**Background**

Installers of solar plants need to join three strings of panels of one polarity into a single lead, on site and without opening a box. The product is a rigid 3-way solar branch connector with three inlets and one outlet. It hangs outdoors behind the panels. It is a middle-priced article, and its cost matters at 200,000 a year. The maker produces electrical connectors. It has no soldering or potting line, and hand work is limited to loading fixtures.

**Goals**

- Carry 10 A from each string and 30 A at the outlet, at 1,000 V DC, losing no more than 1 W.
- Push together with at most 50 N a port and hold a 50 N pull. Ports must release only with the two-pronged tool that installers already carry.
- Be fixable with an M4 screw or a 3.6 mm cable tie.

**Constraints**

- Inlets take the female face for 4 mm solar cable connectors: nose 8 mm across, 7.5 mm over its flats and 22.5 mm long from the shoulder, with a 9.2 mm step for the seal and two latch arms.
- The outlet takes the male face: 4 mm pin set back 11.5 mm from the mouth, sealing mouth 9.7 mm by 5 mm deep, keyed bore 8.1 mm reaching 23 mm deep, and two latch openings.
- The cable connectors are 18.8 mm across.
- Size at most 110 mm along the leads, 70 mm across them and 22 mm thick, to lie between panel frame and rail. Mass at most 70 g, since it may hang on its cables.
- IP67 with every port mated or capped. A 12 mm test finger must not reach live metal in an open port.
- At least 1 mm of solid insulation over live metal, and a 6 kV withstand test.
- Housing of flame class V-0, for -40 to +90 °C.
- Tests to IEC 62852.

---

**Three inlets in a 22 mm gap**

The mating faces are fixed, so my freedom lies in where the ports stand and what joins them. The loads are modest: 50 N on any port, in or out. The harder demands are 30 A through a 4 mm pin, 1,000 V behind thin walls, and water kept out for years.

I first try all four ports side by side. Even with the 18.8 mm cable connectors touching, that is 4 x 18.8 = 75 mm, over the 70 mm limit. Three inlets in a triangle would be about 35 mm thick against 22. So the inlets stand in one row and the outlet leaves the opposite side, in line with the middle one. A pitch of 21.5 mm leaves 2.7 mm between neighbouring cable connectors and makes the housing 43 + 18.8 = 61.8 mm wide. The latch arms sit above and below each nose, so the release tool comes in from the open faces and not through the neighbours.

**Metal from inlet to outlet**

Each inlet needs a sleeve that grips a 4 mm pin. A slotted brass sleeve would be one piece, but brass under steady bending stress relaxes at 90 °C, and the grip goes with it. I use a closed brass sleeve that carries current and a separate spring band that makes the contact. The band is beryllium copper, 0.15 mm thick, with ten leaves 1 mm wide. Its throat is about 3.66 mm, so a 4 mm pin presses each leaf 0.17 mm aside. Taking a leaf as a beam 7.3 mm long, fixed at the ring and propped at its tip, with E = 130 GPa, I get 1.7 N a leaf and about 580 MPa. That calls for mill-hardened strip.

The sleeve is 5.1 mm outside with a 4.55 mm seat for the band, which leaves 4.2 mm² and 2.4 A/mm² at 10 A. The nose allows no more: its bore narrows to 5.2 mm, so that 1 mm of plastic stays over the metal.

The three sleeves meet on a flat busbar of tinned brass, 10 x 1.5 mm. Each half carries one string, so 10 A over 15 mm² is 0.7 A/mm². Copper would lose less, but there is little here to save. With no soldering line, the contacts are riveted. Each has an 8.5 mm collar that stands on an anvil while its tail is headed behind the bar.

The outlet pin could be a separate piece, but then the full 30 A would cross one more joint. I make it in one piece with the middle sleeve. The current density in the pin is 30 / 12.6 = 2.4 A/mm².

For the loss I take brass at 0.062 µΩ·m and assume 0.25 mΩ for each mated contact. The 42.5 mm pin has 0.21 mΩ, so pin and outlet contact lose 0.46 mΩ x 30² = 0.41 W. Each inlet adds about 0.05 W and the busbar 0.02 W, some 0.58 W in all. I rate it at 0.9 W, which leaves room for the riveted joints and for warm brass.

**A housing that can leave its moulds**

The thick parts of the plugs need coring pockets in their sides, and those pockets face the neighbouring plugs. Moulded as one row with the body, they could not be released. So the three plugs are separate and identical mouldings. The mould opens along the row, and its two halves form pockets, barbs and ring groove without extra slides. The outlet socket is also its own piece. The body holds the busbar chamber and three necks for the plugs, and a cover closes it from behind and carries the socket.

All four mouldings are black V-0 polycarbonate. It is tough enough for latch arms, and being amorphous it welds well by ultrasound. At 200,000 sets a year, moulds with slides pay for themselves.

To close the housing I compare screws and a gasket with welding. A 6 mm screw boss outside the seal at each end would bring the width to about 74 mm, over the limit. I weld. Every joint has a spigot or tongue that locates it, a step that overlaps its seat by 0.2 mm a side over 1.2 mm, and a 0.4 mm bead outside that. On a plug the step gives π x 13.6 x 1.2 = 51 mm² of weld, so 50 N is only 1 MPa. Two keys set the angle of each plug and of the socket.

**Latch and seal**

The latch arms are 6.5 mm wide and 1.2 mm thick at the root, with the barb 7.8 mm from the shoulder. The barb stands 0.5 mm above the edge of the bridge it catches. Bending the arm by that much strains its root by 1.5 x 1.2 x 0.5 / 7.8² = 1.5%, which polycarbonate takes repeatedly for the few matings this product sees. Bending each arm takes about 7 N. With a ramp near 21° and friction of 0.3, the two arms ask about 11 N of push and the spring band about 5 N, which leaves 34 N for the O-ring. In a 50 N pull each barb carries 25 N on 6.5 x 0.5 mm, or 8 MPa.

The O-ring is a bought silicone ring, 7 x 1.5 mm, in a groove of 7.4 mm diameter. In a 9.7 mm mouth it has 1.15 mm of room, a squeeze of 23%. Because it seals radially, the latch's 0.3 mm of axial play does not open it. The socket's mouth flares at 20° to 10.6 mm, wider than the fitted ring at 10.4 mm, so the ring is not cut on entry.

**Order of assembly**

1. Weld the plugs to the body.
2. Rivet the three contacts to the busbar, push in the bands and roll the sleeves' lips over them.
3. Slide this unit in from behind until the busbar seats on the body's floor. The 8.5 mm collars pass freely through 9 mm holes, and the noses' bores centre the sleeves.
4. Pass the cover over the pin and weld it. Four ribs on the cover have ridges that melt down 0.25 mm onto the busbar, so it is clamped whatever the moulding tolerance within that range.
5. Weld the socket. It comes after the cover, because its collar is 18.8 mm across, as much as the cover's plate, and would block the welding horn.
6. Roll on the O-rings, then test continuity, withstand voltage and leakage, and gauge the latches.

**Check against the brief**

- Size: met, 99.5 x 61.8 x 21.8 mm against 110 x 70 x 22 mm. The thickness is that over the guards on the outlet's notches; the rest is about 19 mm thick.
- Mass: met, about 60 g against 70 g, roughly half of it metal.
- Mating faces: met as drawn. The noses are 8 mm across, 7.5 mm over the flats and 22.5 mm long, with a 9.2 mm step. The outlet has a 4 mm pin 11.5 mm back, a 9.7 x 5 mm mouth and a keyed 8.1 mm bore 23 mm deep.
- Current and loss: 0.58 W by calculation. Contact resistance and temperature rise are to be tested.
- Mating force under 50 N: to be tested, since the O-ring's share is not worked out.
- 50 N pull: low stresses by calculation, to be tested on welded samples.
- Release only with the tool: to be tested with bare fingers. Both barbs must be pressed in together, but under the outlet's plain round surface they would lie at most 1 mm deep, in notches 5.9 mm long. A fingertip may well reach that deep, so a guard 1.5 mm high stands at both ends of each notch, and the barbs lie 1 + 1.5 = 2.5 mm deep. The notches' sides stay open for the mould, so fingers must be tried from there too. The tool's fit must also be tried.
- Fixing: met, by two lugs with 4.5 mm holes, which pass an M4 screw or a 3.6 mm cable tie up to 2.7 mm thick. They lie in the middle of the thickness, 6.4 + 1.5 = 7.9 mm below the guards' tops, so a screw needs an 8 mm spacer. Its head and the spacer may be 7 mm across at most; an 8 mm pan head would touch the neck.
- Test finger: met. The sleeves lie 4 mm inside the noses, behind 4.4 mm holes, and the pin is 11.5 mm back.
- 1 mm of insulation: met as drawn, with nothing to spare on the noses. A 5.3 mm sleeve, in a bore 5.6 mm wide at its root, would leave 0.9 mm under the O-ring and just under 1 mm at the root of the flats, though both places lie inside the mate when connected. Sleeve and bore are therefore 0.2 mm slimmer: that gives 0.9 + 0.1 = 1.0 mm, and 10 / 4.2 = 2.4 A/mm² in the sleeve, as in the pin. That leaves nothing for a core pin off centre, so before release the bore's 5.4 mm root must be narrowed by twice the offset the moulder needs, and the wall under the O-ring is to be measured on moulded plugs. Whether so thin a sleeve takes the rolled lip is to be tested.
- 6 kV, IP67, -40 to +90 °C and IEC 62852: to be tested, including how the polycarbonate weathers.
- V-0: not shown yet. A grade is rated from a given thickness up, so one must be chosen whose V-0 listing covers the noses' 1 mm walls, the latch arms' 0.6 mm tips and the 0.5 mm lip between the outlet's flared mouth and its latch openings.
- Labour: no soldering or potting, met. Hand work is limited to loading only if machines push in the bands and roll on the O-rings. Cost, with these machines: not costed.

Some weak spots remain. The mate's pin enters the sleeve only 7 mm, because I set the sleeve back for finger safety; its full diameter still passes the contact line by 2.3 mm, or 2.0 mm with the latch's play drawn out. All ports share one chamber, so one uncapped port lets water reach the other three. This stays open: caps are not in the model yet, and the buyer must be asked whether to supply them with each connector. The connector cannot be opened for repair, only replaced. Nothing in it quenches an arc, so it must never be unplugged under load. DO NOT DISCONNECT UNDER LOAD is therefore moulded on both broad faces in letters 1.6 mm high: on the body along the roots of the three inlets, and on the cover beside the outlet's.

design.py (build123d, millimetres) builds the pieces and their assembly, and ends with product, the parts list, where each made piece names the folder of its shop programs. Its other words: bodies: what moves as one, the first standing still; joins: how the copies of a body hold; flexible: thin and springy; order: each copy with the way it comes from, and how far; show: about six seconds of the product at work; set: formed after fitting; limbs: a latch, tab or flap that bends as part of its piece; yearly: how many are made in a year; spec: the ratings, loads, sizes and flows of such a product; tools: tool points with their payload.

FILE: design.py
"""Rigid three-to-one solar branch connector, 1000 V DC, 30 A. Every piece is built along its own Z."""
from math import pi, radians, sin, sqrt, tan

from build123d import *


# Housing
WAYS, PITCH, BODY_D, NECK_D, WALL = 3, 21.5, 18.8, 17.2, 2
THICKNESS = 21.8  # over the guards on the socket's notches
WARNING, LETTER_SIZE, LETTER_H = "DO NOT DISCONNECT UNDER LOAD", 2.2, 0.2  # on both broad faces of the body and the cover
DRAFT, CORE_DRAFT, EDGE, BREAK, CORNER_R, BLEND_R = 1, 0.5, 0.3, 0.2, 0.6, 1.5
PORTS = [(k - (WAYS - 1) / 2) * PITCH for k in range(WAYS)]
SPAN, AXIS_Z = PORTS[-1] - PORTS[0], THICKNESS / 2

# Ultrasonic joints: a keyed spigot or a tongue locates the pieces; a shear step on it and a bead outside it each seal all round
SPIGOT_D, SPIGOT_L, SPIGOT_BORE, SPIGOT_PLAY, CORED_L = 13.5, 4, 10.8, 0.1, 4.5
KEY_W, KEY_H, KEY_AT, KEY_PLAY = 1.5, 1.5, 2, 0.2
TONGUE_L, TONGUE_T, TONGUE_PLAY = 2.8, 1.3, 0.2
SHEAR, SHEAR_L, BEAD_H, BEAD_LAND = 0.2, 1.2, 0.4, 0.05  # steps and beads are drawn as moulded, sunk into the face they melt with
SEAT_D = SPIGOT_D + SPIGOT_PLAY

# Body
FLANGE_L, LOBE_L = 4.5, 13
GRIPS, GRIP_AT, GRIP_PITCH, GRIP_W, GRIP_DEPTH = 4, 5.2, 1.7, 0.8, 0.15
RIB_L, RIB_H, WEB_L = 7.5, 6.5, 12.8
CHAMBER_D, CHAMBER_L, GUIDE_D = BODY_D - 2 * WALL, 3, 9  # busbar chamber; the bar lies 7 from the outside along the seam

# Cover
PLATE_T, NECK_L = 3, 13
LUG_X, LUG_Z, LUG_R, LUG_T, LUG_HOLE = 12, 8, 3.5, 6, 4.5  # for a cable tie, or an M4 screw on a spacer
LUG_ROOT, LUG_SLOPE = 12.5, 10
GUSSET_X, GUSSET_SLOPE = 25, 20
RECESS, PIN_HOLE = PLATE_T - WALL, 4.6
PAD_XS, PAD_W, RIDGE_H, RIDGE_MELT = (5.5, 16.5), 1.2, 0.55, 0.25  # ribs that clamp the busbar, with ridges as moulded

# Plug and socket
COLLAR_L, BARREL_D, BARREL_END, BARREL_RUNOUT = 2.5, 13.4, 10.5, 1.5
LAND_D = 16.5  # the welding horn bears on the collar's flat face; on a plug this ends at the cone
POCKET_Y, POCKET_H, POCKET_RIB = 6, 1.7, 2

# Plug: the standard PV female face, for 4 mm solar cable connectors
SHOULDER, PLUG_W, CONE_END, BARREL_TIP_D, PLUG_POCKETS = 13, 10.5, 5.5, 12.4, [(6.5, 11.8)]
NOSE_D, NOSE_L, NOSE_FLATS, NOSE_R, STEP_D, STEP_L = 8, 22.5, 7.5, 0.5, 9.2, 4.5
RING_BORE, RING_CORD, RING_AT, GROOVE_D, GROOVE_W = 7, 1.5, 2.7, 7.4, 2  # squeezed 23% in a socket's mouth
ENTRY_D = 4.4
ENTRY_L, NOSE_BORE, ROOT_BORE = 3.6, 5.2, 5.4  # they leave 1 mm of plastic under the O-ring
ARM_W, ARM_L, ARM_Y, ARM_T, ARM_WAIST, ARM_TIP = 6.5, 10.5, 7.8, 1.2, 1.1, 0.6
ARM_LEAD = 0.5  # chamfer at the corners of the tip
BARB_AT, BARB_H, BARB_LAND, ARM_SWING = 7.8, 0.6, 0.6, 6
TIP = SHOULDER + NOSE_L

# Socket: the standard PV male face, for 4 mm solar cable connectors
SOCKET_L, SOCKET_W, SHROUD_D, SOCKET_POCKETS = 38, 11.2, 12, [(6.3, 13), (14.2, 23.4)]
BRIDGE_L, NOTCH_L, NOTCH_Y, NOTCH_R = 7.5, 5.9, 5.9, 0.8
GUARD_W = 10  # narrower than the socket's flats, so that the welding horn passes
CHANNEL_W, CHANNEL_Y = ARM_W + 0.5, ARM_Y + 0.1
MOUTH_D, MOUTH_L, BORE_D, BORE_ENTRY_D, BORE_L, FUNNEL_L, PIN_GUIDE = 9.7, 5, 8.1, 8.25, 23, 1, 4.3
BORE_FLATS, ENTRY_FLATS = 7.6, 7.75  # they key on a plug's nose, so that it enters only with its arms at the channels
LEAD_L, LEAD_ANGLE = 1.2, 20  # lead-in for the O-ring and the latch arms

# Busbar and its riveted joints; each contact's collar stands on the anvil
BAR_W, BAR_T, RIVET_PLAY = 10, 1.5, 0.1
CONTACT_COLLAR_D, CONTACT_COLLAR_L = 8.5, 3
OUTER_HOLE, OUTER_HEAD_D, OUTER_HEAD_H = 3.1, 4.5, 1.5
MIDDLE_HOLE, MIDDLE_HEAD_D, MIDDLE_HEAD_H = 5.4, 6.8, 1
BAR_BACK = BAR_T - CHAMBER_L

# Sleeves: a contact band lies between a step and the rolled lip; the mouth is 4 inside the nose, and a PV pin enters it 7 deep
SLEEVE_D, SLEEVE_BORE, SLEEVE_DEPTH, END_PLAY = 5.1, 4.15, 12, 0.4
LIP_L, FLOOR_CONE, DRAIN_D = 0.5, 0.6, 1.5
SLEEVE_L = LOBE_L + TIP - ENTRY_L - END_PLAY - CHAMBER_L
DRAIN_AT = SLEEVE_L - SLEEVE_DEPTH + 1

# Contact band: ten leaves, propped on the sleeve's wall at their tips; the pin presses each 0.17 aside with 1.7 N
BAND_D, BAND_L, BAND_T, BAND_RING, BAND_PLAY = 4.55, 8.5, 0.15, 1.2, 0.2
LEAVES, LEAF_W, LEAF_ROOT, CROWN_AT, CROWN_R, THROAT_D = 10, 1, 1.5, 6, 2, 3.65
BAND_AT = SLEEVE_L - LIP_L - BAND_PLAY - BAND_L
FOLD_R = (BAND_D - LEAF_W / sin(pi / LEAVES)) / 2
FACET_R = FOLD_R + LEAF_W / 2 / tan(pi / LEAVES)
LEAF_BACK = [(FACET_R, 0), (FACET_R, LEAF_ROOT), (THROAT_D / 2 + BAND_T, CROWN_AT), (sqrt(BAND_D ** 2 - LEAF_W ** 2) / 2, BAND_L)]

# The 4 mm PV pin, in one piece with the middle sleeve and beyond a test finger's reach
PIN_D, PIN_SETBACK, PIN_TIP_R = 4, 11.5, 1.5
PIN_L = CHAMBER_L + NECK_L + SOCKET_L - PIN_SETBACK


def rise(length, angle=DRAFT):
    return length * tan(radians(angle))


def turned(*corners):
    """A round solid about Z through corners (diameter, z), or (diameter, z, blend radius)."""
    with BuildPart() as solid:
        with BuildSketch(Plane.XZ) as half:
            Polygon((0, corners[0][1]), *[(d / 2, z) for d, z, *_ in corners if d], (0, corners[-1][1]), align=None)
            for d, z, radius in (corner for corner in corners if len(corner) == 3):
                fillet(half.vertices().sort_by_distance((d / 2, z))[0], radius)
        revolve(axis=Axis.Z)
    return solid.part


def gabled(plane, start, end):
    """A bar square to the plane, whose end falls away by the draft on both sides of the parting."""
    half = BODY_D / 2
    with BuildPart() as bar:
        with BuildSketch(plane):
            Polygon((-half, start), (half, start), (half, end - rise(half)), (0, end), (-half, end - rise(half)), align=None)
        extrude(amount=SPAN, both=True)
    return bar.part


def rim(piece, z):
    """The edges round the flat floor at that height."""
    return min(piece.faces().filter_by(Plane.XY), key=lambda face: abs(face.center().Z - z)).outer_wire().edges()


def collar():
    """The corners of the spigot, shear step, weld bead and collar of a plug or socket."""
    bead_d, step_d, end_d = (SEAT_D + NECK_D) / 2, SEAT_D + 2 * SHEAR, SPIGOT_D - 2 * rise(SPIGOT_L, CORE_DRAFT)
    return [(end_d - 2 * BREAK, -SPIGOT_L), (end_d, BREAK - SPIGOT_L), (SPIGOT_D, -SHEAR_L - BREAK), (step_d, -SHEAR_L), (step_d, 0),
            (bead_d - 2 * BEAD_H, 0), (bead_d, -BEAD_H), (bead_d + 2 * BEAD_H, 0),
            (BODY_D, 0, CORNER_R), (BODY_D, COLLAR_L, EDGE)]


def keys(depth, play=0):
    """Two ribs in a neck that set the angle of a plug or socket; with play, their notches in its spigot."""
    with BuildPart() as ribs:
        with BuildSketch(Plane.XY.offset(play - KEY_AT)):
            with GridLocations(0, SPIGOT_D, 1, 2):
                Rectangle(KEY_W + play, 2 * KEY_H)
        extrude(amount=-depth, taper=-CORE_DRAFT)
    return ribs.part


def neck_bore(floor, end):
    """The hollow of a neck, which ends in the keyed seat for a spigot."""
    return turned((SEAT_D - 2 * rise(end - floor, CORE_DRAFT), floor, CORNER_R), (SEAT_D, end)) - Pos(0, 0, end) * keys(end - floor)


def cored_spigot():
    """The corners of the hollow behind a plug or socket."""
    return [(SPIGOT_BORE, -SPIGOT_L), (SPIGOT_BORE - 2 * rise(SPIGOT_L + CORED_L), CORED_L, CORNER_R), (NOSE_D, CONE_END, CORNER_R)]


def flat_sided(width):
    """The section of a plug or socket: the body's circle between two flats."""
    with BuildSketch() as section:
        Circle(BODY_D / 2)
        Rectangle(width, 2 * BODY_D, mode=Mode.INTERSECT)
        fillet(section.vertices(), CORNER_R)
    return section.sketch


def pockets(spans):
    """Coring in both flat sides of a plug or socket, above and below the bore."""
    with BuildPart() as cores:
        with BuildSketch(Plane.YZ.offset(POCKET_RIB / 2)):
            for start, end in spans:
                with Locations((POCKET_Y, (start + end) / 2), (-POCKET_Y, (start + end) / 2)):
                    RectangleRounded(POCKET_H, end - start, EDGE)
        extrude(amount=BARREL_D / 2, taper=-CORE_DRAFT)
        mirror(about=Plane.YZ)
    return cores.part


def cross_slot():
    """Cores out the ribs between the body's lobes."""
    with BuildPart() as slot:
        with BuildSketch():
            Rectangle(SPAN, RIB_H - 2 * WALL)
        extrude(amount=RIB_L - WALL, taper=DRAFT)
    return slot.part


def warning(z):
    """The raised words for one broad face, centred at that height and rooted in the wall."""
    with BuildPart() as words:
        with BuildSketch(Plane.XZ.offset(BODY_D / 2 - EDGE)):
            with Locations((0, z)):
                Text(WARNING, LETTER_SIZE, font_style=FontStyle.BOLD, align=(Align.CENTER, Align.CENTER))
        extrude(amount=EDGE + LETTER_H)
    return words.part


def lobe():
    """Steps down from the flange to its neck in grip ribs."""
    grips, fall = [], (BODY_D - NECK_D) / GRIPS
    for k in range(GRIPS):
        d, z = BODY_D - k * fall, GRIP_AT + k * GRIP_PITCH
        grips += [(d, z - GRIP_W / 2), (d - fall - 2 * GRIP_DEPTH, z), (d - fall, z + GRIP_W / 2)]
    return turned((BODY_D, CHAMBER_L), *grips, (NECK_D, LOBE_L))


def make_body():
    outside, inside = lobe(), neck_bore(FLANGE_L, LOBE_L)
    with BuildPart() as body:
        with BuildSketch():
            SlotCenterToCenter(SPAN, BODY_D)
        extrude(amount=FLANGE_L)
        chamfer(body.edges().group_by(Axis.Z)[0], BREAK)
        add(gabled(Plane.YZ, 0, FLANGE_L), mode=Mode.INTERSECT)
        # Rib and web between the lobes
        with BuildSketch(Plane.YZ) as web:
            Polygon((0, CHAMBER_L), (RIB_H / 2, CHAMBER_L), (RIB_H / 2, RIB_L - rise(RIB_H / 2)), (WALL / 2, RIB_L),
                    (WALL / 2, WEB_L), (0, WEB_L), align=None)
            fillet(web.vertices().group_by(Axis.X)[-1].sort_by(Axis.Y)[-1], WALL / 2)
            mirror(about=Plane.YZ)
        extrude(amount=SPAN / 2, both=True)
        with GridLocations(PITCH, 0, WAYS, 1):
            add(outside)
            add(inside, mode=Mode.SUBTRACT)
            Hole(GUIDE_D / 2)
        # Busbar chamber
        with BuildSketch():
            SlotCenterToCenter(SPAN, CHAMBER_D)
        extrude(amount=CHAMBER_L, taper=DRAFT, mode=Mode.SUBTRACT)
        fillet(rim(body, CHAMBER_L), EDGE)
        add(cross_slot(), mode=Mode.SUBTRACT)
        words = warning(FLANGE_L / 2)
        with PolarLocations(0, 2):
            add(words)
    return body.part


def make_cover():
    tongue_d, bead_d, lug_end = CHAMBER_D - TONGUE_PLAY, BODY_D - WALL, LUG_X + LUG_R
    rib_end = BAR_BACK + RIDGE_H - RIDGE_MELT
    with BuildPart() as cover:
        with BuildSketch():
            SlotCenterToCenter(SPAN, BODY_D)
        extrude(amount=PLATE_T)
        chamfer(cover.edges().group_by(Axis.Z)[0], BREAK)
        fillet(cover.edges().group_by(Axis.Z)[-1], CORNER_R)
        add(gabled(Plane.YZ, 0, PLATE_T), mode=Mode.INTERSECT)
        with BuildSketch():
            Circle(NECK_D / 2)
        extrude(amount=NECK_L)
        # Screw lugs and their gussets
        with BuildSketch(Plane.XZ) as lugs:
            Polygon((0, WALL), (lug_end, WALL), (lug_end, LUG_ROOT - rise(lug_end - SPIGOT_D / 2, LUG_SLOPE)),
                    (SPIGOT_D / 2, LUG_ROOT), (0, LUG_ROOT), align=None)
            fillet(lugs.vertices().group_by(Axis.X)[-1].sort_by(Axis.Y)[-1], LUG_R)
            mirror(about=Plane.YZ)
        extrude(amount=LUG_T / 2, both=True, taper=DRAFT)
        with BuildSketch(Plane.XZ):
            foot = PLATE_T - EDGE
            Polygon((-GUSSET_X, foot), (GUSSET_X, foot), (0, foot + rise(GUSSET_X, GUSSET_SLOPE)), align=None)
        extrude(amount=WALL / 2, both=True)
        with BuildSketch(Plane.XZ):
            with Locations((-LUG_X, LUG_Z), (LUG_X, LUG_Z)):
                Circle(LUG_HOLE / 2)
        extrude(amount=LUG_T / 2, both=True, taper=-DRAFT, mode=Mode.SUBTRACT)
        # Weld bead, tongue and shear step
        with BuildSketch(-Plane.XY):
            SlotCenterToCenter(SPAN, bead_d + 2 * BEAD_H)
        extrude(amount=BEAD_H, taper=45)
        with BuildSketch(Plane.XY.offset(-BEAD_H)):
            SlotCenterToCenter(SPAN, bead_d - 2 * BEAD_LAND)
        extrude(amount=BEAD_H, taper=45, mode=Mode.SUBTRACT)
        with BuildSketch(-Plane.XY):
            SlotCenterToCenter(SPAN, tongue_d)
        extrude(amount=TONGUE_L, taper=DRAFT)
        with BuildSketch(-Plane.XY):
            SlotCenterToCenter(SPAN, CHAMBER_D + 2 * SHEAR)
        extrude(amount=SHEAR_L, taper=DRAFT)
        # Recess for the rivet heads, and ribs whose ridges melt down onto the busbar in the weld
        with BuildSketch(Plane.XY.offset(-TONGUE_L)):
            SlotCenterToCenter(SPAN, tongue_d - 2 * TONGUE_T)
        extrude(amount=TONGUE_L + RECESS, taper=DRAFT, mode=Mode.SUBTRACT)
        fillet(rim(cover, RECESS), CORNER_R)
        with BuildSketch(Plane.XY.offset(rib_end)) as ribs:
            with Locations([(side * x, 0) for x in PAD_XS for side in (-1, 1)]):
                Rectangle(PAD_W, tongue_d - TONGUE_T)
        extrude(amount=RECESS - rib_end, taper=-DRAFT)
        extrude(ribs.sketch, amount=-RIDGE_H, taper=45)
        add(neck_bore(PLATE_T, NECK_L), mode=Mode.SUBTRACT)
        Hole(PIN_HOLE / 2)
        words = warning((BREAK + PLATE_T - CORNER_R) / 2)
        with PolarLocations(0, 2):
            add(words)
    return cover.part


def plug_bore():
    """The room for a sleeve contact, and the entry hole that keeps a finger off it."""
    return turned(*cored_spigot(), (ROOT_BORE, SHOULDER), (NOSE_BORE, TIP - ENTRY_L),
                  (ENTRY_D, TIP - ENTRY_L), (ENTRY_D, TIP - BREAK), (ENTRY_D + 2 * BREAK, TIP))


def latch_arm():
    """A ramp in front of the barb, a square face behind it, and a tip that narrows to find its channel."""
    root, barb, end, half = SHOULDER - EDGE, SHOULDER + BARB_AT, SHOULDER + ARM_L, ARM_W / 2
    with BuildPart() as arm:
        with BuildSketch(Plane.YZ):
            Polygon((ARM_Y + EDGE, root), (ARM_Y, SHOULDER + EDGE), (ARM_Y, barb),
                    (ARM_Y + BARB_H, barb), (ARM_Y + BARB_H, barb + BARB_LAND),
                    (ARM_Y - BREAK, end), (ARM_Y - BREAK - ARM_TIP, end), (ARM_Y - ARM_WAIST, barb),
                    (ARM_Y - ARM_T, SHOULDER + EDGE), (ARM_Y - ARM_T - 2 * EDGE, root), align=None)
        extrude(amount=half, both=True, taper=CORE_DRAFT)
        with BuildSketch(Plane.XZ):
            Polygon((half, end - 2 * ARM_LEAD), (half, end), (half - ARM_LEAD, end), align=None)
            mirror(about=Plane.YZ)
        extrude(amount=BODY_D, both=True, mode=Mode.SUBTRACT)
    return arm.part


def make_plug():
    groove, step = SHOULDER + RING_AT - GROOVE_W / 2, SHOULDER + STEP_L
    with BuildPart() as nose:
        add(turned((NOSE_D, step), (NOSE_D, TIP, NOSE_R)))
        with BuildSketch(Plane.YZ):
            Rectangle(NOSE_FLATS, 2 * TIP, align=(Align.CENTER, Align.MIN))
        extrude(amount=NOSE_D, both=True, taper=DRAFT, mode=Mode.INTERSECT)
    with BuildPart() as plug:
        # Flat-sided block over the collar, cone and barrel
        with BuildSketch():
            add(flat_sided(PLUG_W))
        extrude(amount=step)
        add(gabled(Plane.XZ, COLLAR_L / 2, SHOULDER), mode=Mode.INTERSECT)
        fillet(plug.edges().filter_by_position(Axis.Z, SHOULDER - EDGE, step).sort_by(SortBy.LENGTH)[:-1], EDGE)
        add(turned(*collar(), (LAND_D, COLLAR_L), (BARREL_D, CONE_END, BLEND_R), (BARREL_TIP_D, BARREL_END, BLEND_R),
                   (STEP_D, BARREL_END + BARREL_RUNOUT)))
        add(keys(SPIGOT_L, KEY_PLAY), mode=Mode.SUBTRACT)
        add(pockets(PLUG_POCKETS), mode=Mode.SUBTRACT)
        # Step with the O-ring's groove
        add(turned((STEP_D, BARREL_END), (STEP_D, groove), (GROOVE_D, groove, EDGE), (GROOVE_D, groove + GROOVE_W, EDGE),
                   (STEP_D, groove + GROOVE_W), (STEP_D, step, EDGE)))
        add(nose.part)
        with PolarLocations(0, 2):
            add(latch_arm())
        add(plug_bore(), mode=Mode.SUBTRACT)
    return plug.part


def latch_channels():
    """The two passages for a plug's arms, from their flared mouths under the bridges."""
    with BuildPart() as channels:
        for z, flare in ((0, 0), (BRIDGE_L - LEAD_L, 0), (BRIDGE_L, rise(LEAD_L, LEAD_ANGLE))):
            draft = 2 * rise(z, CORE_DRAFT)
            with BuildSketch(Plane((0, (CHANNEL_Y + NOTCH_Y) / 2, SOCKET_L - BRIDGE_L + z))):
                Rectangle(CHANNEL_W + draft + 2 * flare, CHANNEL_Y - NOTCH_Y + draft)
        loft(ruled=True)
        mirror(about=Plane.XZ)
    return channels.part


def socket_bore():
    """The room round the pin, the wall that centres it, and the keyed bore and sealing mouth for a plug."""
    floor, mouth = SOCKET_L - BORE_L, SOCKET_L - MOUTH_L
    with BuildPart() as bore:
        add(turned(*cored_spigot(), (NOSE_D - 2 * rise(floor), floor - WALL - FUNNEL_L), (PIN_GUIDE, floor - WALL), (PIN_GUIDE, floor),
                   (BORE_D, floor, EDGE), (BORE_ENTRY_D, mouth),
                   (MOUTH_D, mouth + EDGE), (MOUTH_D, SOCKET_L - LEAD_L), (MOUTH_D + 2 * rise(LEAD_L, LEAD_ANGLE), SOCKET_L)))
        with BuildSketch(Plane.YZ):
            back = ENTRY_FLATS / 2 + EDGE
            Polygon((BORE_FLATS / 2, floor), (back, floor), (back, mouth), (ENTRY_FLATS / 2, mouth - 2 * EDGE), align=None)
            mirror(about=Plane.YZ)
        extrude(amount=BORE_D / 2, both=True, mode=Mode.SUBTRACT)
    return bore.part


def make_socket():
    with BuildPart() as socket:
        with BuildSketch(Plane.XY.offset(COLLAR_L / 2)):
            add(flat_sided(SOCKET_W))
            Circle(SHROUD_D / 2)
        extrude(amount=SOCKET_L - COLLAR_L / 2)
        chamfer(socket.edges().group_by(Axis.Z)[-1], BREAK)
        # Guards that keep a fingertip off the barbs; the notches cut them in two
        with BuildSketch(Plane.YZ):
            with Locations((0, SOCKET_L - BRIDGE_L - NOTCH_L / 2)):
                RectangleRounded(THICKNESS, NOTCH_L + 2 * WALL, CORNER_R)
        extrude(amount=GUARD_W / 2, both=True, taper=DRAFT)
        add(turned(*collar(), (BARREL_D, COLLAR_L, CORNER_R), (BARREL_D, BARREL_END, BLEND_R), (STEP_D, BARREL_END + 2 * BARREL_RUNOUT)))
        add(keys(SPIGOT_L, KEY_PLAY), mode=Mode.SUBTRACT)
        add(pockets(SOCKET_POCKETS), mode=Mode.SUBTRACT)
        # Notches in which the barbs catch and the release tool reaches them
        with BuildSketch(Plane.YZ) as outline:
            with Locations((NOTCH_Y, SOCKET_L - BRIDGE_L)):
                Rectangle(BODY_D / 2, NOTCH_L, align=(Align.MIN, Align.MAX))
            fillet(outline.vertices().group_by(Axis.Y)[0], NOTCH_R)
        notch = extrude(amount=SHROUD_D / 2, both=True, taper=-CORE_DRAFT, mode=Mode.SUBTRACT)
        mirror(notch, about=Plane.XZ, mode=Mode.SUBTRACT)
        add(latch_channels(), mode=Mode.SUBTRACT)
        add(socket_bore(), mode=Mode.SUBTRACT)
    return socket.part


def make_busbar():
    with BuildPart() as bar:
        with BuildSketch():
            SlotCenterToCenter(SPAN, BAR_W)
            Circle(MIDDLE_HOLE / 2, mode=Mode.SUBTRACT)
            with GridLocations(SPAN, 0, 2, 1):
                Circle(OUTER_HOLE / 2, mode=Mode.SUBTRACT)
        extrude(amount=BAR_T)
    return bar.part


def sleeve(lip_bore):
    """The corners of a contact from its collar to the mouth, and back down its bore."""
    lip, floor = SLEEVE_L - LIP_L, SLEEVE_L - SLEEVE_DEPTH
    return [(CONTACT_COLLAR_D, 0), (CONTACT_COLLAR_D, CONTACT_COLLAR_L - EDGE), (CONTACT_COLLAR_D - 2 * EDGE, CONTACT_COLLAR_L),
            (SLEEVE_D + 2 * EDGE, CONTACT_COLLAR_L), (SLEEVE_D, CONTACT_COLLAR_L + EDGE), (SLEEVE_D, lip),
            (lip_bore + SLEEVE_D - BAND_D, SLEEVE_L), (lip_bore, SLEEVE_L), (BAND_D, lip), (BAND_D, BAND_AT),
            (SLEEVE_BORE, BAND_AT), (SLEEVE_BORE, floor), (0, floor - FLOOR_CONE)]


def contact(tail, lip_bore=SLEEVE_BORE):
    """A sleeve on that tail. The plating bath flows through the cross hole."""
    with BuildPart() as rod:
        add(turned(*tail, *sleeve(lip_bore)))
        with Locations(Plane.XZ * Pos(0, DRAIN_AT)):
            Hole(DRAIN_D / 2)
    return rod.part


def rivet(hole, head_d, head_h):
    """The corners of a shank as riveted: it has swollen to fill the busbar's hole, and is headed behind it."""
    return [(head_d, -BAR_T - head_h, head_h / 2), (head_d, -BAR_T), (hole, -BAR_T), (hole, 0)]


def make_outer_sleeve():
    return contact(rivet(OUTER_HOLE, OUTER_HEAD_D, OUTER_HEAD_H))


def make_middle_sleeve():
    """It runs on through the busbar as the socket's pin; a hollow punch rivets the shank round the pin's root."""
    return contact([(PIN_D, -PIN_L, PIN_TIP_R), (PIN_D, -BAR_T - MIDDLE_HEAD_H), *rivet(MIDDLE_HOLE, MIDDLE_HEAD_D, MIDDLE_HEAD_H)])


def make_band():
    with BuildPart() as leaf:
        with BuildSketch(Plane.XZ) as side:
            Polygon(*LEAF_BACK, *[(r - BAND_T, z) for r, z in reversed(LEAF_BACK)], align=None)
            fillet(side.vertices().filter_by_position(Axis.Y, BAND_RING, BAND_L - BAND_RING), CROWN_R)
        extrude(amount=LEAF_W / 2, both=True)
    with BuildPart() as band:
        # A ring folded between the leaves, open at one corner
        with BuildSketch() as ring:
            RegularPolygon(FACET_R, LEAVES, major_radius=False, rotation=180 / LEAVES)
            fillet(ring.vertices(), FOLD_R)
            offset(amount=-BAND_T, mode=Mode.SUBTRACT)
            with Locations((FACET_R - FOLD_R, LEAF_W / 2)):
                Polygon((0, 0), (BAND_D, 0), (BAND_D, rise(BAND_D, 360 / LEAVES)), align=None, mode=Mode.SUBTRACT)
        extrude(amount=BAND_RING)
        with PolarLocations(0, LEAVES):
            add(leaf.part)
    return band.part


def forward(x, y):
    """Places a piece with its Z toward the plugs' noses."""
    return Location((x, y, AXIS_Z), (90, 0, 0))


def backward(y):
    """Places a piece with its Z toward the socket's mouth."""
    return Location((0, y, AXIS_Z), (-90, 0, 0))


SHOULDER_Y, MOUTH_Y = -LOBE_L - SHOULDER, NECK_L + SOCKET_L

if __name__ == "__main__":
    plug, outer_sleeve, band = make_plug(), make_outer_sleeve(), make_band()
    o_ring = Torus((RING_BORE + RING_CORD) / 2, RING_CORD / 2)  # drawn at its free size; the groove stretches it 6%
    assembly = Compound(children=[
        forward(0, 0) * make_body(),  # Body-1
        backward(0) * make_cover(),  # Cover-1
        *[forward(x, -LOBE_L) * plug for x in PORTS],  # Plug
        backward(NECK_L) * make_socket(),  # Socket-1
        backward(-CHAMBER_L) * make_busbar(),  # Busbar-1
        *[forward(x, -CHAMBER_L) * outer_sleeve for x in (PORTS[0], PORTS[-1])],  # Outer sleeve contact
        forward(0, -CHAMBER_L) * make_middle_sleeve(),  # Middle sleeve contact-1
        *[forward(x, -CHAMBER_L - BAND_AT) * band for x in PORTS],  # Contact band
        *[forward(x, SHOULDER_Y - RING_AT) * o_ring for x in PORTS],  # O-ring
    ])

PLUGS, BANDS = ([f"{name}-{k + 1}" for k in range(WAYS)] for name in ("Plug", "Contact band"))
SLEEVES = ["Outer sleeve contact-1", "Middle sleeve contact-1", "Outer sleeve contact-2"]
LATCHES = [{"name": f"{place} latch {k + 1}", "of": copy, "axis": [side, 0, 0], "range": [0, ARM_SWING],
            "at": [x, SHOULDER_Y - EDGE, AXIS_Z + side * (ARM_Y - ARM_T / 2)],
            "box": [[-ARM_W, min(side * NOTCH_Y, side * AXIS_Z), SHOULDER + EDGE], [ARM_W, max(side * NOTCH_Y, side * AXIS_Z), SHOULDER + ARM_L + 1]]}
           for k, (copy, x) in enumerate(zip(PLUGS, PORTS)) for place, side in (("upper", 1), ("lower", -1))]
PLASTIC = {"material": "PC V0", "finish": "black plastic"}
BRASS = {"material": "brass C260", "finish": "tin"}
SPRING_STRIP = {"material": "beryllium copper", "finish": "tin"}  # mill-hardened

product = {
    "name": "Three-way solar branch connector",
    "yearly": 200000,
    "pieces": {
        "Body": {"folder": "body", **PLASTIC},
        "Cover": {"folder": "cover", **PLASTIC},
        "Plug": {"folder": "plug", **PLASTIC},
        "Socket": {"folder": "socket", **PLASTIC},
        "Busbar": {"folder": "busbar", **BRASS},
        "Outer sleeve contact": {"folder": "outer_sleeve", **BRASS, "set": True},
        "Middle sleeve contact": {"folder": "middle_sleeve", **BRASS, "set": True},
        "Contact band": {"folder": "band", **SPRING_STRIP, "flexible": True},
        "O-ring": {"bought": f"ORING {RING_BORE}x{RING_CORD}", "material": "silicone", "finish": "#e0553a rubber"},
    },
    "bodies": {"housing": ["Body-1"]},
    "joins": [  # the busbar itself is shut in between the body's floor and the cover's ribs
        *[[copy, "Body-1", "weld"] for copy in (*PLUGS, "Cover-1")],  # ultrasonic
        ["Socket-1", "Cover-1", "weld"],  # ultrasonic
        *[[copy, "Busbar-1", "stake"] for copy in SLEEVES],
    ],
    "limbs": LATCHES,
    "order": [
        {"put": ["Body-1"]},
        {"put": PLUGS, "from": [0, -1, 0], "travel": 10},
        {"group": "contacts", "steps": [
            {"put": ["Busbar-1"]},
            {"put": SLEEVES, "from": [0, -1, 0], "travel": 50},
            {"put": BANDS, "from": [0, -1, 0], "travel": 15}]},  # then the lips are rolled in
        {"put": ["@contacts"], "from": [0, 1, 0], "travel": 55},
        {"put": ["Cover-1"], "from": [0, 1, 0], "travel": 50},  # welded before the socket's collar is in the horn's way
        {"put": ["Socket-1"], "from": [0, 1, 0], "travel": 40},
        {"put": [f"O-ring-{k + 1}" for k in range(WAYS)], "from": [0, -1, 0], "travel": 25},
    ],
    "show": [{"move": {latch["name"]: angle for latch in LATCHES if latch["of"] == copy}, "seconds": 1} for copy in PLUGS for angle in (ARM_SWING, 0)],
    "spec": {
        "volts": 1000, "amps": 30, "hz": 0, "ka": 0.04, "watts_lost": 0.9, "grams": 60,
        "ip": "IP67",  # with all four ports mated or capped; an open port is IP20
        "swap": {"pull": [0, 1, 0], "grip": "Body-1", "release": "latch", "live": False, "tools": True},  # one port at a time, both its barbs pressed in
        # A lead's pull acts on the barbs of a plug and on the bridges of the socket
        "loads": [{"on": "Socket-1", "newtons": 50, "way": [0, 1, 0]}, *[{"on": copy, "newtons": 50, "way": [0, -1, 0]} for copy in PLUGS]],
        "size": [SPAN + BODY_D, MOUTH_Y + LOBE_L + TIP, THICKNESS],
        "mates": [*[[copy, "PV female", [x, SHOULDER_Y, AXIS_Z], [0, -1, 0]] for copy, x in zip(PLUGS, PORTS)],
                  ["Socket-1", "PV male", [0, MOUTH_Y, AXIS_Z], [0, 1, 0]]],
    },
}
